We need a fixed-wing survey drone that takes off and lands vertically, for mapping firms that run their own small fleets. Their crews work far from mains power and from any runway, and they pay for every repair, so whatever breaks has to come off with hand tools and be replaced on its own. Plan on 150 aircraft a year. I'd like to build one for about 15,000 euros without the camera.

It carries up to 3 kg. The usual load is a mapping camera of 1.1 kg, 100 x 104 x 76 mm, with a 1/4-20 socket in one side, looking straight down. Take-off mass stays within 25 kg, because that's where the operators' permits end. I want three hours of mapping at 90 to 100 km/h, plus five minutes of hover per flight. Span stays under 3.6 m so it can use forest clearings. Taken apart, no piece may need more than 2.2 x 1.4 m of van floor, and a crew shouldn't have to plug in a single cable when they rig it.

It has to take 4 g in gusts with a factor of 1.5 before anything bends for good, and touch down at 1.5 m/s without damage, even with the lift already off. Expect strong sun, dust and drizzle. Before anyone reaches near a propeller, one action from outside must make them all dead, whatever the autopilot is doing.

## Design

**What three hours in the air costs**

At 95 km/h and 25 kg, a lift-to-drag ratio of 9 means 245 / 9 = 27 N of drag. That is 27 N x 26.4 m/s = 0.71 kW of thrust power, or about 1.2 kW at the shaft with a propeller efficiency of 0.6. Three hours take 3.6 kWh, which is some 18 kg of batteries at 200 Wh/kg, so cruising on batteries is out. A small two-stroke burns about 0.6 kg/kWh, or 0.72 kg an hour. Petrol does the cruising.

Hover is the opposite case: high power for minutes. Tilting the cruise engine would add a mechanism that the operator must maintain, and a tail-sitter would swing the camera and the petrol through 90 degrees. I take four fixed electric rotors for lift and one petrol pusher for cruise. They share no moving parts.

A 4.5 litre tank holds 3.3 kg, which sets a dry-mass budget of 21.7 kg with the camera aboard.

**Keeping five propellers apart**

The lift rotors are 660 mm across. Each carries 61 N in hover. That takes about 520 W by momentum theory and about 750 W in practice, or 1.7 N m at 4,200 rpm. The direct-drive motors are rated at 1.7 N m and peak at 3.3 N m, where each rotor gives 115 N. The four together lift 460 N, 1.9 times the weight. Smaller rotors would need more power for the same lift, and so heavier packs.

Two booms, 1,020 mm apart, carry the rotors 600 mm ahead of and behind the main spar. In plan the rear discs clear the wing's trailing edge by 20 mm and the tail's leading edge by 18 mm, and this fixes the length of the booms. The pusher's 457 mm disc clears the rear ones by a little over 40 mm, also in plan. An inverted-V tail joins the boom ends and comes off as one unit.

Each boom is a 42 x 1 mm 6061 tube. Both rotors at full thrust put about 60 N m into it between its saddles. Even at the 16 mm cable holes there, where roughly 880 mm³ of section modulus is left, that is 70 MPa. Eight boom clamps per aircraft justify an extrusion, cut to 36 mm lengths.

The rotors run on two six-cell 10 Ah packs in series. Hover draws 81 A, so 80% of the charge lasts 5.9 minutes.

**A wing of formed plastic and aluminium**

The wing has about 1.0 m² and spans 3.2 m, which gives a lift coefficient of 0.58 at 95 km/h. Moulded glass-carbon skins would be the light answer, but each takes hours of hand lay-up. The price aim decides against them. I form 0.8 mm ASA sheet over plugs and bond it to moulded foam cores, whose webs leave no more than 33 mm of skin free, except beside the servos. ASA also stands the sun. I pay for this in mass.

Aluminium box spars carry the bending. At 4 g half the lift is 490 N, acting 0.66 m outboard of the pod's bolts: 323 N m. The 30 x 30 x 2.3 mm main spar has 2,190 mm³, so it sees 148 MPa. The 20 x 20 x 1.2 mm outer spar sees about 142 MPa where its joiner ends. With the factor of 1.5 both stay near 220 MPa, against a yield of about 275.

Each outer wing carries a 25 mm square joiner, which slides into the main spar with 0.2 mm of play a side, and a sprung catch drops into the groove of a pin. A button under the wing frees it. Keyed plugs in the wing and tail joints mate as the pieces go home, so these joints involve no loose cable.

The ailerons are 598 mm long and 50 mm deep behind the hinge. At 100 km/h the air pressure is 473 Pa, and with a hinge coefficient of 0.3 that gives 0.2 N m. The servos are good for 0.65 N m steadily and 2 N m at stall, through equal 28 mm arms. All five are the same model, so a crew carries one spare. Each wing and tail servo sits behind a cover with two screws.

**Hanging the pod**

The tank lies under the main spar, with its middle 8.5 mm behind it, so the balance hardly moves as petrol burns. The batteries go in the nose, against engine and tail. The main frame is therefore a ring round the tank, in 9 mm plywood, through which the pod hangs from the spar. Frames, decks and most wing ribs are laser-cut birch plywood: no tooling, and tenons locate the frames and decks for bonding. The tank is rotation-moulded HDPE, since one simple mould gives a closed vessel.

The engine stands on a 4 mm aluminium plate between rubber bushes on four posts. At about 7,000 rpm cruise takes 1.6 N m of its 3 N m. A bolt runs through each pair of bushes, so the engine stays captive if the rubber fails. Its 150 W generator feeds the avionics beside a small pack.

The camera stands on four gel mounts of 4 N/mm. With its cradle it weighs about 1.25 kg, which gives 18 Hz, far below the engine's 117 Hz. Camera, window and mounts come down together on a pallet after four screws. A 1/4-20 screw holds the camera by its side, lens down, and its 110 mm cradle passes the 116 mm belly opening.

Two tapered 7075 leaf springs, 8 mm thick, form the legs. If the rear one lands first, it may have to stop all 25 kg. At 1.5 m/s that is 28 J, and the weight adds 15 J on the way down. The leg gives 54 to 63 mm, depending on how firmly its screws hold it. At 63 mm each foot bears 693 N, 264 mm outboard of where the leg leaves the hull: 183 N m. Across a screw hole the leg has 411 mm³, so it sees 446 MPa, against a yield of about 500. Legs of 6 mm would pass 550 MPa and stay bent.

The pusher sets their height. Its tips pass 112 mm above the ground before the legs give. With the tail 10 degrees low, 110 - 34 - 63 = 13 mm remain. With legs 30 mm shorter it would strike.

**Leads, assembly and service**

Motor leads run behind the main spar and enter each boom through a blind-mate plug, so with the tail off, a damaged boom comes away after eight M4 screws. Fuel hoses stay below the closed deck and tray. Boards and power leads lie above.

I bond the frames round the tank, lower them into the hull, which already has its legs, and add the nose cap. The centre wing drops on and takes four M6 bolts. Engine, booms, tail and outer wings follow, then the avionics, batteries and camera, the propellers, and last the hatches.

A latching red button on the left wall opens the lift switch and the ignition without the autopilot. It lies outside every propeller disc, but only about 0.2 m from the front left one.

**Against the brief**

- 25 kg with 3 kg of payload: missed. My tally of the pieces is 24.5 kg dry with the 1.1 kg camera, not the 21.7 I budgeted. With 3 kg it passes 26 kg before any petrol. The plastic skins and the aluminium tubes are the main causes.
- Three hours: missed. With the camera, 0.5 kg of petrol remains within 25 kg, enough for 0.7 hours. A full tank means 27.8 kg, beyond the permit and the motors' steady rating. The next work goes into mass: 26.4 kg with 3 kg of payload, plus 2.2 kg of petrol, is 3.6 kg too much. That calls for carbon tubes and moulded skins, but today's tubes and skins weigh only about 3 kg each, so over half of that would have to go. Saving and price must be worked out, and other parts may have to get lighter too.
- 90 to 100 km/h: to be tested. The engine has the power, if the lift-to-drag ratio of 9 holds.
- Five minutes of hover: the charge lasts 5.9 by calculation at 25 kg, but the motors aren't shown to. With the balance 14 mm aft, the rear ones run about 2% over their steady rating. They need a higher one, and a hot-day test.
- Far from mains: not shown. Hover can take 0.36 kWh per flight, and the generator feeds only the avionics. A field supply and charger must be chosen.
- Span: met, 3.2 m.
- Van floor: met. The largest piece, the pod with centre wing and booms, needs 1.91 x 1.20 m with the lift propellers turned fore and aft.
- No cables to plug in when rigging: met for wings and tail, missed for fresh batteries, which still have leads to plug in. They need fixed connectors that mate as they go in. The guides and float of these, and a seat that bears the force of their contacts, have to be worked out.
- 4 g with 1.5: the spars meet it by calculation. The plywood frame and ribs are to be tested. On a hot wing I expect the skins to ripple above about 3.5 g, and sooner beside the servos. Closer webs or thicker skins must prevent that before a load test.
- Touchdown at 1.5 m/s: to be tested. By calculation the legs have a tenth in hand on stress, even if the rear one stops the whole aircraft, but that leaves out the stress peak at the screw holes. A clamp that needs no holes in the legs must be worked out. The pusher clears the ground by about 55 mm in a level landing and by 13 mm with the tail 10 degrees low. Beyond about 13 degrees it would strike, so the autopilot must keep the tail higher than that.
- Sun, dust and drizzle: to be tested. Paint, hatch seals and belly drains serve it. The carburettor still needs an air filter.
- One action that stops every propeller, before anyone reaches near one: missed. The button stops them all, but a hand has to pass close to the front left rotor to press it. The button must move to a wing tip, over 0.8 m from every disc, with doubled contacts in the wing joint that pass a shake test, because a gap there would stop every propeller in flight.
- Repair by the operator: met for booms, outer wings, tail, servos and camera, missed for skins, winglets, ailerons, ruddervators and tank. A torn skin is bonded on, so it means a new panel, and the tank is shut in by bonded frames. The frame behind the tank must be screwed in, that joint tested, and the hull, which narrows behind it, opened so that frame and tank slide out. The winglets must be screwed on, and the glued hinge rods made to draw out. I'll ask the buyer whether a torn skin may cost a panel.
- 15,000 euros: not costed. Plywood and a single servo type serve it. Formed skins and plain tubes do too, but the mass calls for dearer ones. Parts and labour must be priced for 150 a year.
- Balance: I estimate the dry centre of gravity 14 mm behind the spar. It must be weighed.

The model that follows has none of these changes yet. All of them come before any release.

design.py (build123d, millimetres) builds the pieces and their assembly, and ends with product, the parts list, where each made piece names the folder of its shop programs. Its other words: bodies: what moves as one, the first standing still; joins: how the copies of a body hold; joints: a tree, each at 0 in the pose drawn; stops: copies that meet at the end of a range; loops: pins that close a linkage; springs: their two ends; cables: drawn only; order: each copy with the way it comes from, and how far; show: about six seconds of the product at work; carries: the load of its use; yearly: how many are made in a year; spec: the ratings, loads, sizes and flows of such a product; drives: what moves each axis; tools: tool points with their payload; balances: it walks, flies, swims or balances. Part 1 of 5:

FILE: design.py
"""Petrol-electric survey aircraft with four lift rotors, twin booms and an inverted-V tail.

x points to the right wing, y to the nose, z up. Heights are measured from the wing's chord plane,
and y from the main spar, which lies midway between the rotors.
"""

import functools
import math
from bisect import bisect
from itertools import accumulate

from build123d import *


WING_Z = 350  # chord plane above the floor
BOND, SHELL_BOND = 0.1, 0.15  # glue lines: of ribs and frames, and between the halves of a shell
FIT = 0.2  # play across a slot, tenon or bonded hole
SPIGOT_PLAY = 0.2  # a side, in the bore of a boom
CLEAR = {3: 3.4, 4: 4.5, 5: 5.5, 6: 6.6}  # clearance holes
SUNK_D = 9.2  # countersink for M4
PLY_THIN, PLY, PLY_THICK = 3, 4, 6
THICK_MORTISE = 4.4  # the narrowest slot that the laser cuts in the thick frames

# Wing
ROOT_X, JOINT_X, JOINT_GAP = 88, 600, 0.3
LEAD_Y, CHORD = 110, 360
PANEL, TIP_LEAD_Y, TIP_CHORD, DIHEDRAL = 972, 70, 215, 4
WING_FOIL, TAIL_FOIL = (0.14, 0.04), (0.13, 0)  # thickness and camber as shares of the chord
TRAILING = 1.5  # added to each side near the trailing edge
SKIN = 0.8
WINGLET_ROOT, WINGLET_R, WINGLET_H = 3, 26, 178
WINGLET_BEND = [(0, TIP_CHORD, WING_FOIL), (22, 204, (0.125, 0.035)), (44, 186, (0.11, 0.03)), (65, 164, (0.1, 0.025)), (86, 145, (0.09, 0.02))]  # angle, chord, section
WINGLET_TOP = (48, (0.09, 0.01))
WINGLET_BLUNT = 1.5  # taken off the trailing edge, which is then two beads thick
DOWEL_D, DOWEL_L, DOWELS = 4, 24, [(26, 5), (-60, 7)]

SPAR, SPAR_WALL, SPAR_Z, SPAR_END = 30, 2.3, 13, 598
REAR_SPAR, REAR_WALL, REAR_Y, REAR_Z = 15, 1.2, -161.5, 9.5
JOINER, JOINER_WALL, JOINER_REACH, JOINER_BEND, JOINER_R, JOINER_LEAD = 25, 2.3, 195, 3.7, 150, 0.8
OUTER_SPAR, OUTER_WALL, OUTER_SPAR_X, TUBE_CORNER = 20, 1.2, 60, 1
POD_RIB_X, RIB_TAIL = ROOT_X + PLY_THICK / 2, 30
RIB_NOSE = 0.14  # the share of the chord in which an outer wing's core runs on past its ribs
MAIN_BOLT_X, REAR_BOLT_X, BLOCK_D, BLOCK_HOLE, SHIM_T = 60, 72, 9, 9.2, 1
WIRE_WAY, WIRE_WAY_R = (-63, 14, 70, 22), 8  # y, z, length and height of the boom rib's cable window
POD_WAYS_L, POD_WAY_H = (27, 18), 18  # the pod rib has a window for each of the cores' cable grooves

# Cores of rigid polyurethane foam, whose webs hold both skins
CORE_WEB, CORE_CELL, CORE_CORNER, CORE_DRAFT, CORE_PLAY = 5, 33, 3.5, 1, 0.3  # a web at its thin edge, and the widest free strip of skin
CORE_NOSE, CORE_TAIL = 0.05, 26  # the solid nose behind the skins' seam, as a share of the chord; what stays free ahead of the trailing edge
CENTRE_WEBS_Y, CENTRE_WIRES, CENTRE_BAYS = (-54, -90), [(-40.5, 23), (-80, 12)], 3  # the cables' grooves: y, width
PANEL_CORE_X, PANEL_TIES_X, PANEL_WEB_Y, PANEL_WIRES = 20, (430, 562, 694), -49, (10, 17)  # the cables' groove: width, top
SERVO_RIB_GAP, SERVO_GAP, HINGE_RIB_GAP, TAIL_SERVO_GAP = (221, 254), (194, 299), (826, 854), (-56, 27)

# Wing lock and plugs
LOCK_Y, LOCK_Z = -80, 8
LOCK_W, LOCK_LOW, LOCK_HIGH, LOCK_T, LOCK_BOLTS = 30, -14, 24, 5, [(-11.5, 2), (11.5, 2)]
LOCK_BORE, LOCK_DOWEL, LOCK_DOWELS = (9.5, 8.1), 3, [(-10, 18), (10, 18)]  # the bore is a slot: the joiner sets the wing's place fore and aft
CATCH_T, CATCH_W, CATCH_LOW, CATCH_HIGH, CATCH_HOLE, CATCH_TRAVEL = 2, 14, -9, 8, 9.6, 2
BUTTON_W, BUTTON_LOW, TANG_W, TANG_H = 9, -23, 3, 3
SPRING_D, SPRING_WIRE, SPRING_COILS, SPRING_FITTED, SPRING_FREE, SPRING_ROOM = 5, 0.5, 7, 12, 17, (8, 2.7)
PIN_D, PIN_PLAY, PIN_L, PIN_CONE, PIN_TIP, PIN_GROOVE, PIN_FLANGE = 8, 0.05, 23, 6, 3, (5.6, 2.6), (12, 2)
PIN_STUD, STUD_CHAMFER, STUD_RELIEF = (6, 17), 0.8, (4.6, 2)
PLUG_W, PLUG_H, PLUG_L, PLUG_Y, PLUG_Z = 16, 8, 10, -42, 14

# Control surfaces and their links
FLAP_CHORD, FLAP_NOSE, FLAP_TAIL, FLAP_PLAY, FLAP_RIB, FLAP_COVE = 50, 8, 1.6, 1, 4, 4
AILERON_X, AILERON_L, HINGE_Z = 250, 600, 5.6
HINGE_HOLE, HINGE_ROD, FLAP_SPAR_Y = 4, 3.9, 10
HANGER_T, HANGER_H, HANGER_EYE, HANGER_PLAY, HANGER_SLOT = 3, 7, 9, 0.4, (7, 3)  # the slot: its width, and how far ahead of the hinge it ends
ARM, ARM_X, ARM_T, ARM_SLOT = 28, 13.4, 3, (8, 28)
LINK, THROTTLE_LINK, SERVO_Z, SERVO_RIB = 70, 52, 11, 3
HORN_T, HORN_FOOT = 4, (16, 30, 2)
SERVO_BAY, COVER_T, COVER_PLAY, COVER_SCREW_Y, TAB, TAB_LAND = (48, 74), 1, 0.3, 33, (26, 18, 3), 4
AILERON_RANGE, TAIL_RANGE, THROTTLE_RANGE = 20, 25, 37.5
COMPASS, COMPASS_X, COMPASS_Y, COMPASS_ROOM = (30, 30, 10), 600, -68, (54, -74, 108, 7)  # the room: its span, its middle, its length, its top

# Booms and lift units
BOOM_X, BOOM_Z, BOOM_D, BOOM_WALL, BOOM_FRONT, BOOM_AFT = 510, -38, 42, 1, 630, -976
ROTOR_Y, CANT, ROTOR_D, ROTOR_PITCH = 600, 3, 660, 216
BOOM_NOSE, BOOM_NOSE_SPIGOT, NOSE_THREAD, BULKHEAD_T = 40, 10, 8, 8
SADDLES_Y, BOOM_RIB_X, SADDLE_PLATE = (45, -122), 43, (6, 36, 24)  # thickness, width, tenon
CLAMP_L, CLAMP_WALL, CLAMP_TOP, DECK_W, DECK_T, DECK_HOLES = 36, 2.5, 34, 66, 4, (56, 22)
CLAMP_SLIT, CLAMP_LUG, CLAMP_LOW, CLAMP_SCREW_Y, CLAMP_SCREW_Z, CLAMP_PIN, CLAMP_PIN_L = 2, 6, -34, -29, 9, 3, 10
MOTOR_PLATE_D, MOTOR_PLATE_T, MOTOR_PCD = 76, 5, 32
MOTOR_D, MOTOR_H, STATOR_D, ROTOR_HUB, ROTOR_PCD, PILOT_D = 70, 38, 62, (34, 10), 22, 10
ESC_Y, ESC, ESC_EAR_Y, SLED = 470, (28, 72, 14), 42, (14, 96, 5)
GROMMET_HOLE, FEED_HOLES_Y, ESC_HOLE_Y, BOOM_DRAIN = 16, (-45, -80), 385, (-905, 3)
BOOM_PLUG, BOOM_PLUG_Z, SOCKET_PLATE_W, STAND, STAND_SEAT, STAND_FOOT = (16, 48, 12), 2, 50, (26, 62), 6, 17.6

# Tail
TAIL_SLOPE, TAIL_LEAD_Y, TAIL_CHORD, TAIL_PANEL, APEX_R = 30, -948, 216, 520, 30
TAIL_SPAR, TAIL_SPAR_WALL, TAIL_SPAR_Y, TAIL_RIB_NOSE, TAIL_WIRE_Y, TAIL_WIRE_D = 12, 1, -42, -28, -126, 9
TONGUE, SOCKET, ROD_SOCKET, SPIGOT_L, FOOT_SCREW_Y = 10, 14, 10, 50, -951
FITTING_WALL, DUCTS_Y = 2, [(-52, -152), (-8, -34)]

# Pod: y, left, right, bottom, top, fullness above and below, widest line
POD_ROWS = [(-215, -96, 96, -140, 28, (2.2, 3), 0), (-130, -108, 108, -143, 64, (2.2, 3), 0), (-30, -117, 117, -146, 94, (2.2, 3), 0),
            (90, -120, 120, -146, 110, (2.2, 3), 0), (200, -120, 120, -146, 111, (2.2, 3), 0), (350, -114, 114, -142, 94, (2.2, 2.9), 0),
            (470, -102, 102, -124, 74, (2.2, 2.7), 0), (690, -87, 87, -101, 58, (2.1, 2.5), 0)]
POD_TIP, POD_NOSE, POD_AFT, POD_WALL, POD_DRAFT, BELLY_Z = POD_ROWS[-1][0], 140, -190, 1.5, 3, -134
SEAMS_Y, SEAM, WING_PLAY = (170, 523), 0.4, 0.6
LUGS_Y, FRONT_LUG_Y, CROWN_LUG_Y, LUG_Z, LUG_W, LUG_T, INSERT_HOLE = (140, 200), 470, -184, 8, 16, 6, 4
LIP_LAP, LIP_TOP, LIP_T, SEAT_SEAL = 5, 3.5, 1, (32, 0.9)
WHIP_X, WHIP_Y, WHIP_TOP, WHIP_HOLE = 53, -112, 151, 12
PITOT_Z, PITOT_D, PITOT_Y = -14, 6, (570, 600, 780)
STOP_Y, SWITCH_Y, BUTTON_Y, PANEL_Z, STOP_HOLE, BUSH_D = 180, 240, 275, -40, 16.5, 6
STOP_D, STOP_COLLAR, STOP_HEAD, STOP_RISE, STOP_TRAVEL, STOP_NECK, STOP_DEEP, STOP_PANEL, STOP_NUT_H = 16, (20, 5), (30, 14), 27, 4, 9.5, 28, 2, 4
FUEL_PORTS_Y, FUEL_PORT_Z, SPOUT = (128, 100), -70, 22  # filler and vent; the vent's spout drips clear of the hull
VENTS_Y, VENT_Z, VENT_D, DRAINS_Y, DRAIN_D = (60, 40, -110, -130), -105, 10, (-120, 60), 6  # air for the tank's bay

# Inside the pod
FIREWALL_Y = REAR_Y - REAR_SPAR / 2 - SHIM_T - PLY_THICK / 2
MAIN_FRAME_T, MAIN_MORTISE = 9, 6.6  # birch plywood, and the narrowest slot that the laser cuts in it
MAIN_FRAME_Y, MAIN_FRAME_TOP = SPAR / 2 + MAIN_FRAME_T / 2, 36
TANK_FRAME_Y, BAY_FRAME_Y, NOSE_FRAME_Y = 154.5, 328, SEAMS_Y[1]
FIREWALL_HOLES, MAIN_FRAME_HOLES, FIREWALL_HOLE = [(-18, 29), (18, 29), (82, -62)], [(97, -62), (-97, -62)], 12
HARD_POINT, KEEL, KEEL_X, REAR_KEEL = (80, 26, 6), (8, 128), 51, (45, -81)
FORK_X, FORK_REACH, FORK_TIP, FORK_SHOULDER, FORK_GAP, FORK_R, FORK_TIP_R = 31, 55, 10, 22, 32, 8, 3  # a hard point's arms, from the middle of its leg
KNEE_TOE, KNEE_HEAD, KNEE_TENON, KNEE_PLAY = 5, 34, 16, 0.6
BAY_WINDOWS = [(-42, 170, 30), (-96, 130, 34)]  # z, width, height
FLOOR_W, BAY_FLOOR_W, FLOOR_Z, TENON = 110, 132, BELLY_Z + POD_WALL + HARD_POINT[2], 40
TRAY_W, TRAY_Z, TRAY_SCREW_X, TRAY_NOTCH, LEDGE, LEDGE_HOLE, RAIL_X, RAIL_H = 172, 0, 30, (15, 12), (90, 15, 3), 9.5, 75, 15
DECK_Z, DECK_TENON = -6, 30
BATTERY_Z, PACK_X, PACK, SMALL_PACK, BUMPER = -68, 40, (66, 177, 58), (146, 70, 20), (140, 16, 8)
BATTERY_Y = NOSE_FRAME_Y - PLY / 2 - PACK[1] / 2
SHELF = (100, 64, 80)  # rear width, front width, length
TANK, TANK_Y, TANK_R, TANK_END_R, TANK_WALL, PAD_T = (164, 300, 108), -8.5, 30, 12, 3, 3
TANK_STOP, TANK_STOP_Z, TANK_PLAY = (60, 30, 12), -55, 2.8  # the play lets the tank swell in the main frame
BUNG, BUNG_D, BUNG_SQUEEZE, BUNG_TUBES, TUBE_RISE, TUBE_REACH, TUBE_DIP = (25, 100), 25, 0.6, 13, 7.5, 24, 18
FILLER_DIP = TANK[2] - TANK_WALL - 3  # the filler's tube ends just above the tank's floor, so that the tank is pumped empty through it
CLUNK, CLUNK_Y = (14, 20), -125
STRAP_W, STRAP_T, TANK_STRAP_Y, PACK_STRAP_Y = 25, 1.2, 0, 53
CAMERA_Y, CAMERA, WINDOW_D, GLASS_D, GLASS_T, GASKET_T = 228, (100, 104, 76), 80, 90, 2, 1
CRADLE_T, CRADLE_R, CRADLE_H, CRADLE_L, LENS_HOLE, TRIPOD_Z, TRIPOD_HOLE = 3, 4, 40, 110, 68, 26, 6.6
CAMERA_MOUNTS, MOUNT_D, MOUNT_H, MOUNT_BOSS = (72, 88), 20, 30, (8, 6.5)
PAYLOAD_HOLE, PALLET, PALLET_FRAME, PALLET_CORNER, PALLET_SCREWS = 116, (128, 152), (125, 142), 13, (90, 129)
STANDOFF_H, STANDOFF_FLATS, BOARD_T, BOARD_CORNER = 10, 5.5, 1.6, 3
POWER_BOARD, POWER_BOARD_Y, POWER_HOLES, MAIN_PADS = (84, 116), -84, (72, 104), [(12, 44), (-12, 44)]
LOGIC_BOARD, LOGIC_BOARD_Y, LOGIC_HOLES = (164, 76), 114, (117, 68)
CELL_PITCH, HEADER_Y, PORT_Y, PORTS_X = 19.5, -31, 31, {"pack": 24, "generator": 44, "autopilot": 0, "switch": -44}
HEADERS = {"AILERON_L": -3.5, "TAIL_L": -2.5, "LIFT_FL": -2, "IGNITION": -1.5, "LIFT_RL": -1, "SENSE": 0, "LIFT_RR": 1, "THROTTLE": 1.5, "LIFT_FR": 2, "TAIL_R": 2.5, "AILERON_R": 3.5}  # in pitches
SENSE_Y, OUTLET_X, OUTLET_PIN_X, AUTOPILOT_Y, MODULES_Y, AUTOPILOT_PAD = -48, 44, 29, 202, 284, (88, 40)
PACK_PLUG_X, PACK_PLUG_Y, FUSE_Y, FUSE, FUSE_FOOT, FUSE_HOLES = 62, 296, 241, (50, 22, 20), (66, 2.5), [(29, 7), (-29, -7)]
LIFT_SWITCH, LIFT_SWITCH_Y, LIFT_SWITCH_EAR, LIFT_TERMINALS = (66, 32, 14), 55, 38, (24, 18)
CHARGER, CHARGER_X, CHARGER_Y, MAST, MAST_X, MAST_Y = (32, 58, 16), 67, 200, (26, 34, 1.6), -45, -2

# Legs
LEGS_Y, LEG_W, LEG_TOE_W, LEG_T, LEG_TOP, LEG_R, LEG_SLOPE, LEG_TOE, LEG_SCREW_X = (FIREWALL_Y + 8, BAY_FRAME_Y), 44, 16, 8, 38, 68, 45, 30, 20
FOOT_D, FOOT_H, FOOT_SEAT, FOOT_WASHER = (30, 25), 15, 4.2, (5.3, 12.6, 1)

# Engine
ENGINE_Z, PUSHER_D, PUSHER_PITCH, PUSHER_HUB, PUSHER_PCD, PUSHER_ANGLE = -10, 457, 254, (46, 20), 29, 6
ENGINE_L, CYLINDERS_Y, MUFFLER_X, MUFFLER_D, MUFFLER_L = 122, (-67, -57), 60, 58, 112
CAP_TURN, GENERATOR_Y, GENERATOR_D, SHIELD, SHIELD_Y, SHIELD_Z, SHIELD_T = 55, (-99, -111), (56, 64), (48, 62, 25), -225, -9, 0.8
ENGINE_SQUARE, ENGINE_LUG, ENGINE_SPACER, THROTTLE_Z = 70, 6, 10, -72
BASE_T, PLATE_T, POST_D, POST_L, POST_CHAMFER, POST_THREADS = 4, 4, 12, 27, 0.4, (8, 15)
DAMPER_D, DAMPER_H, DAMPER_SQUEEZE, DAMPER_HOLE, DAMPER_SLEEVE, DAMPER_PLATE_T = 20, 8, 1, 14, 8, 1.5
POSTS = [(x, z) for x in (52, -52) for z in (12, -75)]
BASE_BOLTS = [(x, z) for x in (28, -28) for z in (-16, -87)]
TEE_FLANGE, TEE_T, TEE_BARREL, TEE_H, TEE_CLEAR = 17, 1.2, 6.5, 8, 7  # tee nut M5 x 8, and the hole in the mount's base that clears its barrel
IGNITION, IGNITION_Z, IGNITION_EAR, HOSE_HOLE, HOSE_HOLE_D = (64, 42, 20), -48, 26, (11, -87), 12

# Servo, standard size with a 25-tooth spline, and M3 rod end
SERVO_L, SERVO_W, SERVO_EARS, SERVO_EAR_T, SERVO_HOLES, SERVO_UP, SERVO_DOWN, SERVO_AXIS = 40.4, 20, 54.5, 2.5, (49.5, 10), 10, 26.7, 10.1
SERVO_COLLAR, SPLINE_D, SPLINE_H, SPLINE_TEETH = 1.6, 5.9, 3.8, 25
SERVO_MID, SPLINE_TOP = SERVO_AXIS - SERVO_L / 2, SERVO_UP + SERVO_COLLAR + SPLINE_H
BALL_D, BALL_W, EYE_D, EYE_W, ROD_END_L = 7.94, 6, 12, 4.5, 21

UP = (Align.CENTER, Align.CENTER, Align.MIN)
DOWN = (Align.CENTER, Align.CENTER, Align.MAX)
HALF = {1: Keep.TOP, -1: Keep.BOTTOM}


def sin(degrees):
    return math.sin(math.radians(degrees))


def cos(degrees):
    return math.cos(math.radians(degrees))


def at(origin, z_dir=(0, 0, 1), x_dir=None):
    return Location(Plane(origin, x_dir=x_dir, z_dir=z_dir))


def across(x, y=0, z=0):
    """The place of a rib: its x runs forward, its y up."""
    return at((x, y, z), (1, 0, 0), (0, 1, 0))


def athwart(y, x=0, z=0):
    """The place of a frame: its x runs to the right, its y up."""
    return at((x, y, z), (0, -1, 0), (1, 0, 0))


def flat(thickness):
    """The underside of a plate that lies evenly about z = 0."""
    return Plane.XY.offset(-thickness / 2)


def corners(length, width):
    return [(i * length / 2, k * width / 2) for i in (1, -1) for k in (1, -1)]


def ring(diameter, count=4, start=45):
    return [(diameter / 2 * cos(start + k * 360 / count), diameter / 2 * sin(start + k * 360 / count)) for k in range(count)]


TE_SWEEP = math.degrees(math.atan((TIP_LEAD_Y - TIP_CHORD - LEAD_Y + CHORD) / PANEL))
AILERON_RIG = math.degrees(math.atan(HINGE_Z / FLAP_CHORD))
TAIL_STUB = (BOOM_X / cos(TAIL_SLOPE) - TAIL_PANEL) / 2
TAIL_HINGE_Y = FLAP_CHORD - TAIL_CHORD
BAY_X, BAY_Y = SERVO_BAY[0] / 2 + 0.5, LINK - SERVO_MID  # the middle of a servo's opening, from its rib and from the hinge
TAIL_SERVO_X = -BAY_X
BASE_Y = FIREWALL_Y - PLY_THICK / 2 - BASE_T
PLATE_Y = BASE_Y - POST_L - DAMPER_PLATE_T - DAMPER_H - PLATE_T
ENGINE_Y = PLATE_Y - ENGINE_SPACER
FLOOR_TOP, DECK_TOP, TRAY_TOP = FLOOR_Z + PLY_THIN, DECK_Z + PLY_THIN, TRAY_Z + PLY_THIN
TANK_Z = FLOOR_TOP + PAD_T + TANK[2] / 2
TUBE_Z = TANK_Z + TANK[2] / 2 + TUBE_RISE
LEDGES_Y = (MAIN_FRAME_Y + MAIN_FRAME_T / 2, TANK_FRAME_Y + PLY_THIN / 2, BAY_FRAME_Y - PLY / 2)
TRAY_SCREWS = [(side * TRAY_SCREW_X, y + way * LEDGE_HOLE) for y, way in zip(LEDGES_Y, (1, 1, -1)) for side in (1, -1)]
PALLET_TOP = BELLY_Z - 0.85 * GASKET_T
BOOM_PLUG_Y, SOCKET_PLATE_Z = sum(FEED_HOLES_Y) / 2, WIRE_WAY[1] + WIRE_WAY[3] / 2 - BOND - PLY_THIN
SADDLE_TOPS = [BOOM_Z + CLAMP_TOP + plates * SADDLE_PLATE[0] for plates in (1, 2)]  # the wing is thin aft, and the rear plate lies higher, on a spacer
PANEL_AT = Pos(JOINT_X, 0, 0) * Rot(0, -DIHEDRAL, 0)
SPAR_AT = Pos(JOINT_X, 0, SPAR_Z) * Rot(0, -JOINER_BEND, 0)
HINGE_IN_PANEL = Pos(AILERON_X, LEAD_Y - CHORD + AILERON_X * math.tan(math.radians(TE_SWEEP)) + FLAP_CHORD / cos(TE_SWEEP), HINGE_Z) * Rot(0, 0, TE_SWEEP)
TAIL_AT = Pos(BOOM_X, TAIL_LEAD_Y, BOOM_Z) * Rot(0, TAIL_SLOPE, 0) * Pos(-TAIL_STUB - TAIL_PANEL / 2, 0, 0)
SERVO_LEAN = math.degrees(math.asin((SERVO_Z - HINGE_Z) / LINK))


# ---------------------------------------------------------------- aerofoils

def foil_height(chord, foil, side, s):
    """The upper (side 1) or lower (side -1) surface of a NACA four-digit section, at the share s of its chord."""
    thick, camber = foil
    line = camber * (s * (0.8 - s) / 0.16 if s < 0.4 else (0.2 + 0.8 * s - s * s) / 0.36)
    half = 5 * thick * (0.2969 * math.sqrt(s) - 0.126 * s - 0.3516 * s**2 + 0.2843 * s**3 - 0.1036 * s**4)
    return chord * (line + side * half) + side * TRAILING * s * (1 - s**24)


def foil_line(lead, chord, foil, side, inset=0.0, count=20):
    """Points (y, z) of one surface, or of a line inset from it, from the nose to where it meets the chord plane again."""
    def point(s):
        slope = math.atan((foil_height(chord, foil, side, s + 1e-5) - foil_height(chord, foil, side, s - 1e-5)) / (2e-5 * chord))
        return lead - s * chord - side * inset * math.sin(slope), foil_height(chord, foil, side, s) - side * inset * math.cos(slope)

    low, high = 0.8, 1.0
    for _ in range(30):
        middle = (low + high) / 2
        low, high = (middle, high) if side * point(middle)[1] > 0 else (low, middle)
    return [(lead - inset, 0), *(point(high * (1 - cos(k * 150 / count)) / (1 - cos(150))) for k in range(1, count)), (point(high)[0], 0)]


def curve(points):
    return Edge.make_spline([Vector(p) for p in points], parameters=list(range(len(points))))


def face_between(upper, lower):
    closing = [Edge.make_line(upper[-1], lower[-1])] if math.dist(upper[-1], lower[-1]) > 1e-4 else []
    return Face(Wire([curve(upper), *closing, curve(lower if closing else [*lower[:-1], upper[-1]])]))


def foil_face(lead, chord, foil, inset=0.0):
    return face_between(*(foil_line(lead, chord, foil, side, inset) for side in (1, -1)))


def skin_face(lead, chord, foil, side):
    outer, inner = (foil_line(lead, chord, foil, side, inset) for inset in (0, SKIN))
    return Face(Wire([curve(outer), Edge.make_line(outer[-1], inner[-1]), curve(inner), Edge.make_line(inner[0], outer[0])]))


def ruled(*sections):
    return Solid.make_loft([section.outer_wire() for section in sections], ruled=True)


def planform(x):
    """Leading edge and chord of the outer wing."""
    return LEAD_Y + (TIP_LEAD_Y - LEAD_Y) * x / PANEL, CHORD + (TIP_CHORD - CHORD) * x / PANEL


def panel_inside(x, y, side):
    """The height of the glue line under a skin of the outer wing."""
    lead, chord = planform(x)
    return foil_height(chord, WING_FOIL, side, (lead - y) / chord) - side * (SKIN + 1.5 * BOND)


def crossing(place, a, b):
    """Where the line from a to b passes through the plane of a rib."""
    a, b = (Plane(place).to_local_coords(Vector(p)) for p in (a, b))
    point = a + (b - a) * (a.Z / (a.Z - b.Z))
    return point.X, point.Y


def panel_face(place, glue):
    """The room inside the outer wing, in the plane of a rib."""
    lines = [[foil_line(*planform(x), WING_FOIL, side, SKIN + glue) for x in (0, PANEL)] for side in (1, -1)]
    return face_between(*([crossing(place, (0, *a), (PANEL, *b)) for a, b in zip(*pair)] for pair in lines))


def chord_line(share, aft=0.0):
    """y along the outer wing, at a share of its chord and so much further aft."""
    return lambda x: planform(x)[0] - share * planform(x)[1] - aft


def spar_crossing(place):
    return crossing(place, *((PANEL_AT.inverse() * SPAR_AT * Pos(x, 0, 0)).position for x in (0, PANEL)))


def cut_off(ahead_of=None, behind=None):
    """Shortens the rib that is being sketched."""
    for limit, align in ((ahead_of, Align.MIN), (behind, Align.MAX)):
        if limit is not None:
            with Locations((limit, 0)):
                Rectangle(CHORD, CHORD, align=(align, Align.CENTER), mode=Mode.SUBTRACT)


def lighten(x, shares, web=6):
    """Round holes along the camber line of a wing rib."""
    lead, chord = planform(x)
    for share in shares:
        top, bottom = (panel_inside(x, lead - share * chord, side) for side in (1, -1))
        with Locations((lead - share * chord, (top + bottom) / 2)):
            Circle(round(top - bottom - 2 * web) / 2, mode=Mode.SUBTRACT)


def servo_window(place):
    """The window and four tapped holes for a servo whose output stands at that place of the sketch."""
    with Locations(place * Pos(SERVO_MID, 0)):
        Rectangle(SERVO_L + 0.5, SERVO_W + 0.5, mode=Mode.SUBTRACT)
        with Locations(*corners(*SERVO_HOLES)):
            Circle(1.5, mode=Mode.SUBTRACT)
    with Locations(place * Pos(SERVO_AXIS, 0)):
        Rectangle(4, 4, mode=Mode.SUBTRACT)  # the lead passes here


# ---------------------------------------------------------------- cores
# The mould forms all that lies under the top face from below, so webs thicken upward and grooves are open downward.

FLANK = CORE_WEB + 1  # from a cell to a spar or to the core's edge, with the draft


def cells(start, end, *zones):
    """The windows of one bay of a core, in plan. Webs part each zone (front, aft) into lanes; a limit is a y, or gives one for an x."""
    with BuildSketch() as windows:
        for zone in zones:
            (a, b), (c, d) = ([limit(x) if callable(limit) else limit for limit in zone] for x in (start, end))
            lanes = math.ceil((max(a - b, c - d) + CORE_WEB) / (CORE_CELL + CORE_WEB))
            near, far = ([front - k * (front - aft + CORE_WEB) / lanes for k in range(lanes + 1)] for front, aft in ((a, b), (c, d)))
            for k in range(lanes):
                Polygon((start, near[k]), (start, near[k + 1] + CORE_WEB), (end, far[k + 1] + CORE_WEB), (end, far[k]), align=None)
        fillet(windows.vertices(), CORE_CORNER)
    return list(windows.sketch.faces())


def bays(start, end, ties, *zones):
    """The windows between two edges of a core; a cross tie stands at each x of ties."""
    edges = [start + FLANK, *(x + way * CORE_WEB / 2 for x in ties for way in (-1, 1)), end - FLANK]
    return [window for span in zip(edges[::2], edges[1::2]) for window in cells(*span, *zones)]


def groove(start, end, y, width, top, depth=45):
    """A way for a spar or for cables, which has that width at its top."""
    lean = 2 * depth * math.tan(math.radians(CORE_DRAFT))
    with BuildPart() as way:
        with BuildSketch(Plane.XY.offset(top - depth)):
            with Locations(((start + end) / 2, y)):
                Rectangle(end - start + lean, width + lean)
        extrude(amount=depth, taper=CORE_DRAFT)
    return way.part


def core(room, outline, windows, grooves):
    """room: the inside of the skins, longer than the core; outline and windows: in plan."""
    low, high = room.bounding_box().min.Z - 0.5, room.bounding_box().max.Z + 0.5
    with BuildPart() as foam:
        extrude(Plane.XY.offset(high) * -outline, high - low, taper=CORE_DRAFT)
        add(room, mode=Mode.INTERSECT)
        extrude([Pos(0, 0, low) * window for window in windows], high - low, taper=CORE_DRAFT, mode=Mode.SUBTRACT)
        for way in grooves:
            add(way, mode=Mode.SUBTRACT)
    return foam.part


def plan_face(*points):
    return Face(Wire.make_polygon(points))


def straight_room(lead, chord, foil, length):
    return ruled(*(across(x) * foil_face(lead, chord, foil, SKIN + BOND) for x in (-length / 2 - 20, length / 2 + 20)))


# ---------------------------------------------------------------- centre wing

WING_CORE_L = BOOM_X - BOOM_RIB_X - POD_RIB_X - PLY_THICK - FIT
SADDLE_CORE_L = 2 * BOOM_RIB_X - PLY_THICK - FIT


def centre_room(length):
    return straight_room(LEAD_Y, CHORD, WING_FOIL, length)


def centre_core(length, count, *ways):
    """It fills the room between two ribs, and so sets their distance. ways: y, width and top of each groove beside the spars'."""
    half, aft = length / 2, LEAD_Y - CHORD + CORE_TAIL
    limits = [-SPAR / 2 - FLANK, *(y - k * CORE_WEB for y in CENTRE_WEBS_Y for k in (0, 1)), REAR_Y + REAR_SPAR / 2 + FLANK]
    zones = [(LEAD_Y - CORE_NOSE * CHORD, SPAR / 2 + FLANK), *zip(limits[::2], limits[1::2]), (REAR_Y - REAR_SPAR / 2 - FLANK, aft + FLANK)]
    spars = [(y, size + FIT, z + size / 2 + BOND) for y, z, size in ((0, SPAR_Z, SPAR), (REAR_Y, REAR_Z, REAR_SPAR))]
    return core(centre_room(length), plan_face((-half, aft), (half, aft), (half, LEAD_Y + 5), (-half, LEAD_Y + 5)),
                bays(-half, half, [length * k / count - half for k in range(1, count)], *zones), [groove(-half - 1, half + 1, *way) for way in (*spars, *ways)])


def make_wing_core():
    return centre_core(WING_CORE_L, CENTRE_BAYS, *((y, width, SOCKET_PLATE_Z) for y, width in CENTRE_WIRES))


def make_saddle_core():
    saddles = [(y, SADDLE_PLATE[1] + 1, top + 1) for y, top in zip(SADDLES_Y, SADDLE_TOPS)]
    return centre_core(SADDLE_CORE_L, 1, *saddles, (BOOM_PLUG_Y, STAND[1] + 5, SOCKET_PLATE_Z + PLY_THIN + CORE_PLAY))


def inner_skin(side):
    with BuildPart() as skin:
        add(ruled(*(across(x) * skin_face(LEAD_Y, CHORD, WING_FOIL, side) for x in (ROOT_X, JOINT_X))))
        split(bisect_by=Plane.XY.offset(BOND if side > 0 else BOND - SHELL_BOND), keep=HALF[side])
    return skin.part


def make_inner_top_skin():
    return inner_skin(1)


def inner_skin_windows():
    with BuildSketch() as windows:
        with Locations(*[(BOOM_X, y) for y in SADDLES_Y]):
            RectangleRounded(DECK_W + 3, CLAMP_L + 3, 3.5)
        with Locations((BOOM_X, BOOM_PLUG_Y)):
            RectangleRounded(STAND[0] + 2, STAND[1] + 2, 5)
        with Locations((JOINT_X - PLY_THICK - LOCK_T, LOCK_Y)):
            RectangleRounded(7.5, BUTTON_W + 6, 3.5)
    return windows.sketch


def make_right_inner_bottom_skin():
    with BuildPart() as skin:
        add(inner_skin(-1))
        extrude(inner_skin_windows(), -30, mode=Mode.SUBTRACT)
    return skin.part


def make_left_inner_bottom_skin():
    return mirror(make_right_inner_bottom_skin(), Plane.YZ)


def box_tube(size, wall, start, end):
    with BuildPart() as tube:
        with BuildSketch(Plane.YZ.offset(start)):
            RectangleRounded(size, size, TUBE_CORNER)
            Rectangle(size - 2 * wall, size - 2 * wall, mode=Mode.SUBTRACT)
        extrude(amount=end - start)
    return tube.part


def bolted_spar(size, wall, bolt_x, nut_side):
    with BuildPart() as spar:
        add(box_tube(size, wall, -SPAR_END, SPAR_END))
        with Locations(*[athwart(0, x) for x in (bolt_x, -bolt_x)]):
            Cylinder(CLEAR[6] / 2, size, mode=Mode.SUBTRACT)
        with Locations(*[at((x, nut_side * size / 2, 0), (0, nut_side, 0)) for x in (bolt_x, -bolt_x)]):
            Hole(BLOCK_HOLE / 2, 2 * wall)
    return spar.part


def make_main_spar():
    return bolted_spar(SPAR, SPAR_WALL, MAIN_BOLT_X, -1)


def make_rear_spar():
    return bolted_spar(REAR_SPAR, REAR_WALL, REAR_BOLT_X, 1)


def spar_block(length):
    """A sleeve that goes in through the spar's wall on the nut's side and stops on the far one, so that the wing bolt doesn't crush the spar."""
    with BuildPart() as block:
        Cylinder(BLOCK_D / 2, length, align=DOWN)
        Hole(CLEAR[6] / 2)
    return block.part


def make_main_spar_block():
    return spar_block(SPAR - SPAR_WALL)


def make_rear_spar_block():
    return spar_block(REAR_SPAR - REAR_WALL)


def centre_rib_outline():
    add(foil_face(LEAD_Y, CHORD, WING_FOIL, SKIN + BOND))
    cut_off(behind=LEAD_Y - CHORD + RIB_TAIL)
    for y, z, size in ((0, SPAR_Z, SPAR), (REAR_Y, REAR_Z, REAR_SPAR)):
        with Locations((y, z)):
            Rectangle(size + FIT, size + FIT, mode=Mode.SUBTRACT)


def wire_window():
    with Locations(WIRE_WAY[:2]):
        RectangleRounded(*WIRE_WAY[2:], WIRE_WAY_R, mode=Mode.SUBTRACT)


def make_pod_rib():
    """Passes the twist of the main spar to the rear one; the post between its cable windows carries the shear."""
    with BuildPart() as rib:
        with BuildSketch(flat(PLY_THICK)):
            centre_rib_outline()
            for (y, _), length in zip(CENTRE_WIRES, POD_WAYS_L):
                with Locations((y, WIRE_WAY[1])):
                    RectangleRounded(length, POD_WAY_H, WIRE_WAY_R, mode=Mode.SUBTRACT)
            lighten(0, (0.09, 0.2))
        extrude(amount=PLY_THICK)
    return rib.part


def make_boom_rib():
    """Both saddle plates lie in closed mortises."""
    thick, _, tenon = SADDLE_PLATE
    with BuildPart() as rib:
        with BuildSketch(flat(PLY_THICK)):
            centre_rib_outline()
            wire_window()
            with Locations(*[(y, top - thick / 2) for y, top in zip(SADDLES_Y, SADDLE_TOPS)]):
                Rectangle(tenon + FIT, thick + FIT, mode=Mode.SUBTRACT)
        extrude(amount=PLY_THICK)
    return rib.part


def make_end_rib():
    with BuildPart() as rib:
        with BuildSketch(flat(PLY_THICK)):
            centre_rib_outline()
            with Locations((PLUG_Y, PLUG_Z)):
                Rectangle(PLUG_W + FIT, PLUG_H + FIT, mode=Mode.SUBTRACT)
            with Locations((LOCK_Y, LOCK_Z)):
                Circle(PIN_FLANGE[0] / 2 + 0.5, mode=Mode.SUBTRACT)
                with Locations(*LOCK_BOLTS):
                    Circle(CLEAR[3] / 2, mode=Mode.SUBTRACT)
        extrude(amount=PLY_THICK)
    return rib.part


def make_saddle_plate():
    thick, width, tenon = SADDLE_PLATE
    with BuildPart() as plate:
        with BuildSketch(flat(thick)):
            Rectangle(2 * BOOM_RIB_X - PLY_THICK - FIT, width)
            Rectangle(2 * BOOM_RIB_X + PLY_THICK, tenon)
            SlotOverall(42, 18, mode=Mode.SUBTRACT)
            with Locations(*corners(*DECK_HOLES)):
                Circle(2, mode=Mode.SUBTRACT)
        extrude(amount=thick)
    return plate.part


def make_saddle_spacer():
    thick, width, _ = SADDLE_PLATE
    with BuildPart() as spacer:
        with BuildSketch(flat(thick)):
            RectangleRounded(DECK_W + 2, width, 3)
            RectangleRounded(42, 24, 5, mode=Mode.SUBTRACT)
            with Locations(*corners(*DECK_HOLES)):
                Circle(CLEAR[4] / 2, mode=Mode.SUBTRACT)
        extrude(amount=thick)
    return spacer.part


def make_socket_plate():
    """It bears on the top of both boom ribs' cable windows, and carries the boom's socket."""
    with BuildPart() as plate:
        Box(2 * BOOM_RIB_X + PLY_THICK, SOCKET_PLATE_W, PLY_THIN)
    return plate.part


def lock_pockets():
    """The guide of the catch and the room of its spring, each with its depth."""
    with BuildSketch() as guide:
        low, high = CATCH_LOW - 0.4, CATCH_HIGH + CATCH_TRAVEL
        with Locations((0, (low + high) / 2)):
            RectangleRounded(CATCH_W + 0.4, high - low, 1.6)
        with Locations((0, LOCK_LOW)):
            Rectangle(BUTTON_W + 0.4, 12)
    with BuildSketch() as room:
        with Locations((0, CATCH_HIGH + SPRING_FITTED)):
            RectangleRounded(SPRING_ROOM[0], SPRING_FITTED + 2, 1.6, align=(Align.CENTER, Align.MAX))
    return [(guide.sketch, CATCH_T / 2 + 0.1), (room.sketch, SPRING_ROOM[1])]


def make_lock_half():
    with BuildPart() as half:
        with BuildSketch():
            with Locations((0, (LOCK_LOW + LOCK_HIGH) / 2)):
                RectangleRounded(LOCK_W, LOCK_HIGH - LOCK_LOW, 3)
            SlotOverall(*LOCK_BORE, mode=Mode.SUBTRACT)
            for points, diameter in ((LOCK_BOLTS, CLEAR[3]), (LOCK_DOWELS, LOCK_DOWEL)):
                with Locations(*points):
                    Circle(diameter / 2, mode=Mode.SUBTRACT)
        extrude(amount=-LOCK_T)
        for pocket, depth in lock_pockets():
            extrude(pocket, -depth, mode=Mode.SUBTRACT)
    return half.part


def make_lock_catch():
    with BuildPart() as catch:
        with BuildSketch(flat(CATCH_T)):
            with Locations((0, (CATCH_LOW + CATCH_HIGH) / 2)):
                RectangleRounded(CATCH_W, CATCH_HIGH - CATCH_LOW, 2)
            with Locations((0, BUTTON_LOW / 2)):
                RectangleRounded(BUTTON_W, -BUTTON_LOW, 3)
            with Locations((0, CATCH_HIGH)):
                RectangleRounded(TANG_W, 2 * TANG_H, 1)
            with Locations((0, (PIN_GROOVE[0] - CATCH_HOLE) / 2)):
                Circle(CATCH_HOLE / 2, mode=Mode.SUBTRACT)  # clears the pin all round when the button is at its stop
        extrude(amount=CATCH_T)
    return catch.part


def make_lock_spring():
    with BuildPart() as spring:
        Cylinder(SPRING_D / 2, SPRING_FITTED, align=UP)
        Hole(SPRING_D / 2 - SPRING_WIRE)
    return spring.part


PIN_GROOVE_Z = JOINT_GAP + PLY_THICK + LOCK_T


def make_lock_pin():
    stud, length = PIN_STUD
    with BuildPart() as pin:
        Cylinder(stud / 2, length, align=DOWN)
        chamfer(pin.edges().group_by(Axis.Z)[0], STUD_CHAMFER)
        Cylinder(PIN_FLANGE[0] / 2, PIN_FLANGE[1], align=UP)
        Cylinder((PIN_D - PIN_PLAY) / 2, PIN_L - PIN_CONE, align=UP)
        with Locations((0, 0, PIN_L - PIN_CONE)):
            Cone((PIN_D - PIN_PLAY) / 2, PIN_TIP / 2, PIN_CONE, align=UP)
        for z, root, width in ((PIN_GROOVE_Z, *PIN_GROOVE), (-STUD_RELIEF[1] / 2, *STUD_RELIEF)):
            with BuildSketch(Plane.XY.offset(z - width / 2)):
                Circle(PIN_D / 2)
                Circle(root / 2, mode=Mode.SUBTRACT)
            extrude(amount=width, mode=Mode.SUBTRACT)
    return pin.part


# ---------------------------------------------------------------- outer wings

def aileron_bay():
    with BuildSketch() as bay:
        with Locations(Pos(0, 0, -HINGE_Z) * HINGE_IN_PANEL * Pos(AILERON_L / 2, FLAP_COVE)):
            RectangleRounded(AILERON_L + 4, FLAP_CHORD + 20, 3.2, align=(Align.CENTER, Align.MAX))
    return bay.sketch


def servo_bay(place):
    """The opening in a bottom skin through which a servo or a compass is changed."""
    with BuildSketch() as opening:
        with Locations(place):
            RectangleRounded(*SERVO_BAY, 4)
    return opening.sketch


def seat(bay, height, aft, front):
    """The plane through two stations of a servo's opening; height(x, y) is the glue line in the skin, and z points inward."""
    a, b = (Vector(p.X, p.Y, height(p.X, p.Y)) for p in ((bay * Pos(0, y)).position for y in (aft, front)))
    return at((a + b) / 2, Plane(bay).x_dir.cross(b - a), Plane(bay).x_dir)


def cover_outline(arm=True):
    with BuildSketch() as outline:
        RectangleRounded(*(size - 2 * COVER_PLAY for size in SERVO_BAY), 4 - COVER_PLAY)
        if arm:
            with Locations((ARM_X + ARM_T / 2 - BAY_X, SERVO_MID + 1)):
                RectangleRounded(*ARM_SLOT, 3.5, mode=Mode.SUBTRACT)
    return outline.sketch


def flat_cover(outline):
    with BuildPart() as cover:
        with BuildSketch(flat(COVER_T)):
            add(outline)
            with Locations((0, COVER_SCREW_Y), (0, -COVER_SCREW_Y)):
                Circle(CLEAR[3] / 2, mode=Mode.SUBTRACT)
        extrude(amount=COVER_T)
    return cover.part


def make_aileron_servo_cover():
    return flat_cover(cover_outline())


def make_compass_cover():
    return flat_cover(cover_outline(arm=False))


def make_cover_tab():
    """Half of it is bonded inside the skin, and the cover is screwed to the other half."""
    width, length, thick = TAB
    with BuildPart() as tab:
        with BuildSketch(flat(thick)):
            with Locations((0, length / 2 - TAB_LAND)):
                RectangleRounded(width, length, 3)
            Circle(1.5, mode=Mode.SUBTRACT)
        extrude(amount=thick)
    return tab.part


AILERON_BAY = Pos(0, 0, -HINGE_Z) * HINGE_IN_PANEL * Pos(BAY_X, BAY_Y)
COMPASS_BAY = Pos(COMPASS_X, COMPASS_Y)
AILERON_SEAT, COMPASS_SEAT = (seat(bay, lambda x, y: panel_inside(x, y, -1) - BOND / 2, -SERVO_BAY[1] / 2, SERVO_BAY[1] / 2) for bay in (AILERON_BAY, COMPASS_BAY))
AILERON_TABS, COMPASS_TABS = ([place * Rot(0, 0, turn) * Pos(0, COVER_SCREW_Y) for turn in (0, 180)] for place in (AILERON_SEAT, COMPASS_SEAT))


def outer_skin(side):
    with BuildPart() as skin:
        add(ruled(*(across(x) * skin_face(*planform(x), WING_FOIL, side) for x in (-5, PANEL - BOND))))
        split(bisect_by=Plane.XY.offset(side * SHELL_BOND / 2), keep=HALF[side])
        with Locations(PANEL_AT.inverse() * across(JOINT_X + JOINT_GAP)):
            Box(2 * CHORD, CHORD, 20, align=DOWN, mode=Mode.SUBTRACT)
        extrude(aileron_bay(), 50, both=True, mode=Mode.SUBTRACT)
        if side < 0:
            for bay in (AILERON_BAY, COMPASS_BAY):
                extrude(servo_bay(bay), -30, mode=Mode.SUBTRACT)
    return skin.part


def make_right_outer_top_skin():
    return outer_skin(1)


def make_left_outer_top_skin():
    return mirror(outer_skin(1), Plane.YZ)


def make_right_outer_bottom_skin():
    return outer_skin(-1)


def make_left_outer_bottom_skin():
    return mirror(outer_skin(-1), Plane.YZ)


def make_joiner():
    tangent = JOINER_R * math.tan(math.radians(JOINER_BEND / 2))
    with BuildPart() as joiner:
        with BuildLine(Plane.XZ) as line:
            Line((-JOINER_REACH, 0), (-tangent, 0))
            JernArc((-tangent, 0), (1, 0), JOINER_R, JOINER_BEND)
            PolarLine((tangent * cos(JOINER_BEND), tangent * sin(JOINER_BEND)), JOINER_REACH - tangent, JOINER_BEND)
        with BuildSketch(Plane.YZ.offset(-JOINER_REACH)):
            RectangleRounded(JOINER, JOINER, JOINER_WALL)
            Rectangle(JOINER - 2 * JOINER_WALL, JOINER - 2 * JOINER_WALL, mode=Mode.SUBTRACT)
        sweep(path=line.wire())
        chamfer([edge for end in (0, -1) for edge in joiner.faces().sort_by(Axis.X)[end].outer_wire().edges()], JOINER_LEAD)
    return joiner.part


def make_outer_spar():
    return box_tube(OUTER_SPAR, OUTER_WALL, OUTER_SPAR_X, PANEL - 3)


ROOT_RIB_AT = across(JOINT_X + JOINT_GAP + PLY_THICK / 2)
SERVO_RIB_AT = HINGE_IN_PANEL * across(-SERVO_RIB / 2, 0, -HINGE_Z)
HINGE_RIB_AT = HINGE_IN_PANEL * across(AILERON_L + PLY / 2, 0, -HINGE_Z)
TIP_RIB_AT = across(PANEL - PLY_THICK / 2)


def make_root_rib():
    place = PANEL_AT.inverse() * ROOT_RIB_AT
    with BuildPart() as rib:
        with BuildSketch(flat(PLY_THICK)):
            add(panel_face(place, 3.5 * BOND))
            cut_off(behind=LEAD_Y - CHORD + RIB_TAIL)
            with Locations(spar_crossing(place)):
                Rectangle(JOINER + FIT, JOINER + 4 * FIT, mode=Mode.SUBTRACT)
            with Locations((PLUG_Y, PLUG_Z)):
                Rectangle(PLUG_W + FIT, PLUG_H + FIT, mode=Mode.SUBTRACT)
            with Locations((LOCK_Y, LOCK_Z)):
                Circle(PIN_STUD[0] / 2 + 0.05, mode=Mode.SUBTRACT)
                with Locations(*LOCK_BOLTS):
                    Circle(3.25, mode=Mode.SUBTRACT)  # room for the heads of the lock's bolts
        extrude(amount=PLY_THICK)
    return rib.part


def panel_rib_outline(place, skew):
    """A rib of the outer wing from the core's nose aft, with its hole for the spar."""
    add(panel_face(place, 1.7 * BOND))
    cut_off(ahead_of=crossing(place, *((x, chord_line(RIB_NOSE, 2)(x), 0) for x in (0, PANEL)))[0])
    with Locations(spar_crossing(place)):
        Rectangle(OUTER_SPAR + FIT + skew, OUTER_SPAR + FIT, mode=Mode.SUBTRACT)


def make_aileron_servo_rib():
    with BuildPart() as rib:
        with BuildSketch(flat(SERVO_RIB)):
            panel_rib_outline(SERVO_RIB_AT, 0.6)
            cut_off(behind=-FLAP_CHORD + RIB_TAIL)
            servo_window(Pos(LINK * cos(SERVO_LEAN), SERVO_Z) * Rot(0, 0, 180))
            with Locations((0, HINGE_Z)):
                Circle(HINGE_HOLE / 2, mode=Mode.SUBTRACT)
            for y, z, length, height in ((30, 8.5, 30, 12), (135, 12.5, 40, 28), (206, 9.5, 26, 24)):
                with Locations((y, z)):
                    SlotOverall(length, height, mode=Mode.SUBTRACT)
        extrude(amount=SERVO_RIB)
    return rib.part


def make_hinge_rib():
    with BuildPart() as rib:
        with BuildSketch(flat(PLY)):
            panel_rib_outline(HINGE_RIB_AT, 0.7)
            cut_off(behind=-FLAP_CHORD + RIB_TAIL)
            with Locations((0, HINGE_Z)):
                Circle(HINGE_HOLE / 2, mode=Mode.SUBTRACT)
            with Locations((58, 9)):
                SlotOverall(60, 12, mode=Mode.SUBTRACT)
        extrude(amount=PLY)
    return rib.part


def make_tip_rib():
    with BuildPart() as rib:
        with BuildSketch(flat(PLY_THICK)):
            add(panel_face(TIP_RIB_AT, 2.2 * BOND))
            cut_off(behind=TIP_LEAD_Y - TIP_CHORD + RIB_TAIL)
            with Locations(spar_crossing(TIP_RIB_AT)):
                Rectangle(OUTER_SPAR + FIT, OUTER_SPAR + FIT, mode=Mode.SUBTRACT)
            with Locations(*DOWELS):
                Circle(DOWEL_D / 2 + 0.05, mode=Mode.SUBTRACT)
        extrude(amount=PLY_THICK)
    return rib.part


FLAP_SPAR_AT = HINGE_IN_PANEL * athwart(FLAP_SPAR_Y + PLY_THIN / 2, 0, -HINGE_Z)


def web(place, start, end, low_face):
    """A strip that stands between the skins of the outer wing, as high as they allow at its lower face."""
    ends = [(x, (place * Pos(x, 0, low_face * PLY_THIN / 2)).position) for x in (start, end)]
    with BuildPart() as strip:
        with BuildSketch(flat(PLY_THIN)):
            Polygon(*[(x, panel_inside(p.X, p.Y, side)) for side in (-1, 1) for x, p in ends[::-side]], align=None)
        extrude(amount=PLY_THIN)
    return strip.part


def flap_spar(strip, x, y):
    """With the mortise of the middle hinge."""
    with BuildPart() as spar:
        add(strip)
        with Locations((x, y)):
            Box(HANGER_T + FIT, HANGER_H + FIT, PLY_THIN, mode=Mode.SUBTRACT)
    return spar.part


def make_aileron_spar():
    return flap_spar(web(FLAP_SPAR_AT, BOND, AILERON_L - BOND, 1), AILERON_L / 2, HINGE_Z)

def panel_room():
    return ruled(*(across(x) * foil_face(*planform(x), WING_FOIL, SKIN + 1.5 * BOND) for x in (0, PANEL + 10)))


def make_right_outer_core():
    """Its nose runs from root to tip; behind that it has gaps for the servo and for the ribs at the aileron's ends."""
    start, end = PANEL_CORE_X, PANEL - PLY_THICK - CORE_PLAY
    nose, rib_nose, flank = chord_line(CORE_NOSE), chord_line(RIB_NOSE), OUTER_SPAR / 2 + FLANK
    tail, cove = (chord_line(1, -ahead) for ahead in (CORE_TAIL, (FLAP_CHORD + FLAP_SPAR_Y + 2 * PLY_THIN + CORE_PLAY) / cos(TE_SWEEP)))
    inner, outer = (chord_line(1, -ahead - FLANK) for ahead in (CORE_TAIL, cove(0) - planform(0)[0] + CHORD))
    (a, b), (c, d), (e, g) = SERVO_RIB_GAP, SERVO_GAP, HINGE_RIB_GAP
    outline = plan_face((start, tail(start)), (c, tail(c)), (c, -flank - 3), (a, -flank - 3), (a, rib_nose(a)), (b, rib_nose(b)), (b, -flank - 3), (d, -flank - 3), (d, cove(d)), (e, cove(e)),
                        (e, rib_nose(e)), (g, rib_nose(g)), (g, tail(g)), (end, tail(end)), (end, LEAD_Y + 5), (start, LEAD_Y + 5))
    wires = lambda front, aft: [(-front, PANEL_WEB_Y), (PANEL_WEB_Y - CORE_WEB, aft)]
    windows = [*bays(start, a, [], (nose, JOINER / 2 + FLANK)), *bays(start, c, [], *wires(JOINER / 2 + FLANK, inner)),
               *bays(b, e, PANEL_TIES_X, (nose, flank)), *bays(d, e, PANEL_TIES_X, *wires(flank, outer)), *bays(g, end, [], (nose, flank), *wires(flank, inner))]
    spars = [PANEL_AT.inverse() * SPAR_AT * groove(0, reach, 0, size + FIT, size / 2 + BOND) for size, reach in ((JOINER, JOINER_REACH + 1), (OUTER_SPAR, PANEL))]
    span, middle, length, top = COMPASS_ROOM
    return core(panel_room(), outline, windows, [*spars, groove(0, COMPASS_X, PLUG_Y, *PANEL_WIRES), groove(COMPASS_X - span / 2, COMPASS_X + span / 2, middle, length, top)])


def make_left_outer_core():
    return mirror(make_right_outer_core(), Plane.YZ)


def make_right_winglet():
    aft = TIP_LEAD_Y - TIP_CHORD
    places = [at((WINGLET_ROOT + WINGLET_R * sin(angle), 0, WINGLET_R * (1 - cos(angle))), (cos(angle), 0, sin(angle)), (0, 1, 0)) for angle, _, _ in WINGLET_BEND]
    sections = [place * foil_face(aft + chord, chord, foil).outer_wire() for place, (_, chord, foil) in zip(places, WINGLET_BEND)]
    top = places[-1] * Pos(0, 0, WINGLET_H) * foil_face(aft + WINGLET_TOP[0], *WINGLET_TOP).outer_wire()
    with BuildPart() as winglet:
        extrude(Face(sections[0]), WINGLET_ROOT, dir=(-1, 0, 0))
        add(Solid.make_loft(sections))
        add(Solid.make_loft([sections[-1], top], ruled=True))
        split(bisect_by=Plane.ZX.offset(aft + WINGLET_BLUNT))
        with Locations(*[across(0, y, z) for y, z in DOWELS]):
            Cylinder(DOWEL_D / 2 + 0.1, 10, align=UP, mode=Mode.SUBTRACT)
    return winglet.part


def make_left_winglet():
    return mirror(make_right_winglet(), Plane.YZ)


# ---------------------------------------------------------------- control surfaces

FLAP_WEDGE = math.degrees(math.asin((FLAP_NOSE - FLAP_TAIL) / (FLAP_CHORD - FLAP_TAIL)))
RUDDERVATOR_L = TAIL_PANEL - 2 * FLAP_PLAY


def flap_face(inset=0.0):
    """The section of a control surface about its hinge."""
    nose, tail, aft = FLAP_NOSE - inset, FLAP_TAIL - inset, FLAP_TAIL - FLAP_CHORD
    a, b = ([(x - r * sin(FLAP_WEDGE), side * r * cos(FLAP_WEDGE)) for side in (1, -1)] for x, r in ((0, nose), (aft, tail)))
    return Face(Wire([Edge.make_three_point_arc(a[0], (nose, 0), a[1]), Edge.make_line(a[1], b[1]), Edge.make_three_point_arc(b[1], (aft - tail, 0), b[0]), Edge.make_line(b[0], a[0])]))


def hanger_slot():
    width, end = HANGER_SLOT
    with BuildSketch() as slot:
        with Locations((0, end)):
            RectangleRounded(width, 2 * FLAP_NOSE, 3.2, align=(Align.CENTER, Align.MIN))
    return slot.sketch


def flap_shell(length):
    with BuildPart() as shell:
        with BuildSketch(Plane.YZ):
            add(flap_face())
            add(flap_face(SKIN), mode=Mode.SUBTRACT)
            split(bisect_by=Plane.ZX.offset(SHELL_BOND / 2))
        extrude(amount=length / 2, both=True)
        extrude(hanger_slot(), FLAP_NOSE, mode=Mode.SUBTRACT)
    return shell.part


def make_aileron_shell():
    return flap_shell(AILERON_L - 2 * FLAP_PLAY)


def make_ruddervator_shell():
    return flap_shell(RUDDERVATOR_L)


def make_flap_rib():
    with BuildPart() as rib:
        with BuildSketch(flat(FLAP_RIB)):
            add(flap_face(SKIN + BOND))
            cut_off(behind=-40)
            Circle(HINGE_HOLE / 2, mode=Mode.SUBTRACT)
        extrude(amount=FLAP_RIB)
    return rib.part


def make_hinge_hanger():
    """Carries the middle of a hinge rod and locates the surface, which grows toward both ends when it is warm."""
    with BuildPart() as hanger:
        with BuildSketch(flat(HANGER_T)):
            Circle(HANGER_EYE / 2)
            Rectangle(FLAP_SPAR_Y + 2 * PLY_THIN, HANGER_H, align=(Align.MIN, Align.CENTER))
            Circle(HINGE_HOLE / 2, mode=Mode.SUBTRACT)
        extrude(amount=HANGER_T)
    return hanger.part


HORN_EYE = (ARM * sin(FLAP_WEDGE), ARM * cos(FLAP_WEDGE) - FLAP_NOSE - BOND)


def make_horn():
    width, length, thick = HORN_FOOT
    with BuildPart() as horn:
        with Locations((0, -length / 2, 0)):
            Box(width, length, thick, align=UP)
        with BuildSketch(Plane.YZ):
            Polygon((2 - length, 0), (0, 0), (HORN_EYE[0] + 4, HORN_EYE[1] - 2), (HORN_EYE[0] - 3, HORN_EYE[1] + 3), align=None)
            with Locations(HORN_EYE):
                Circle(5)
                Circle(CLEAR[3] / 2, mode=Mode.SUBTRACT)
        extrude(amount=HORN_T / 2, both=True)
    return horn.part


def rod(diameter, length):
    with BuildPart() as bar:
        Cylinder(diameter / 2, length, rotation=(0, 90, 0))
    return bar.part


def make_aileron_rod():
    return rod(HINGE_ROD, AILERON_L + SERVO_RIB + PLY)


def make_ruddervator_rod():
    return rod(HINGE_ROD, TAIL_PANEL + 2 * ROD_SOCKET - 2)


# ---------------------------------------------------------------- booms

ROTORS_AT = [athwart(y, BOOM_X, BOOM_Z) * Rot(0, 0, -CANT) for y in (ROTOR_Y, -ROTOR_Y)]
SADDLES_AT = [athwart(y, BOOM_X, BOOM_Z) for y in SADDLES_Y]
GROMMETS = [*((y, 1) for y in FEED_HOLES_Y), (ESC_HOLE_Y, -1), (-ESC_HOLE_Y, -1)]  # y, and up or down; those that look up lie under the plug's stand
NOSE_SCREW_Y, BULKHEAD_Y = BOOM_FRONT - BOOM_NOSE_SPIGOT / 2, BOOM_AFT + SPIGOT_L + 0.5 + BULKHEAD_T / 2
SPIGOT_R = BOOM_D / 2 - BOOM_WALL - SPIGOT_PLAY
BOOM_HOLES = [  # y, the way that it faces, diameter
    *[(y, (0, 0, way), GROMMET_HOLE) for y, way in GROMMETS],
    *[(y, (0, 0, -1), diameter) for y, diameter in ((NOSE_SCREW_Y, CLEAR[3]), BOOM_DRAIN)],
    *[(y, (1, 0, 0), CLAMP_PIN + 0.1) for y in SADDLES_Y],
    *[(y, (cos(CANT), 0, -sin(CANT)), CLAMP_PIN + 0.1) for y in (ROTOR_Y, -ROTOR_Y)],
    *[(y, (cos(TAIL_SLOPE), 0, -sin(TAIL_SLOPE)), CLEAR[size]) for y, size in ((FOOT_SCREW_Y, 4), (BULKHEAD_Y, 3))]]


def make_right_boom():
    with BuildPart() as boom:
        with BuildSketch(Plane.XZ.offset(-BOOM_FRONT)):
            Circle(BOOM_D / 2)
            Circle(BOOM_D / 2 - BOOM_WALL, mode=Mode.SUBTRACT)
        extrude(amount=BOOM_FRONT - BOOM_AFT)
        for y, way, diameter in BOOM_HOLES:
            with Locations(at((0, y, 0), way)):
                Cylinder(diameter / 2, BOOM_D, align=UP, mode=Mode.SUBTRACT)
    return boom.part


def make_left_boom():
    return mirror(make_right_boom(), Plane.YZ)
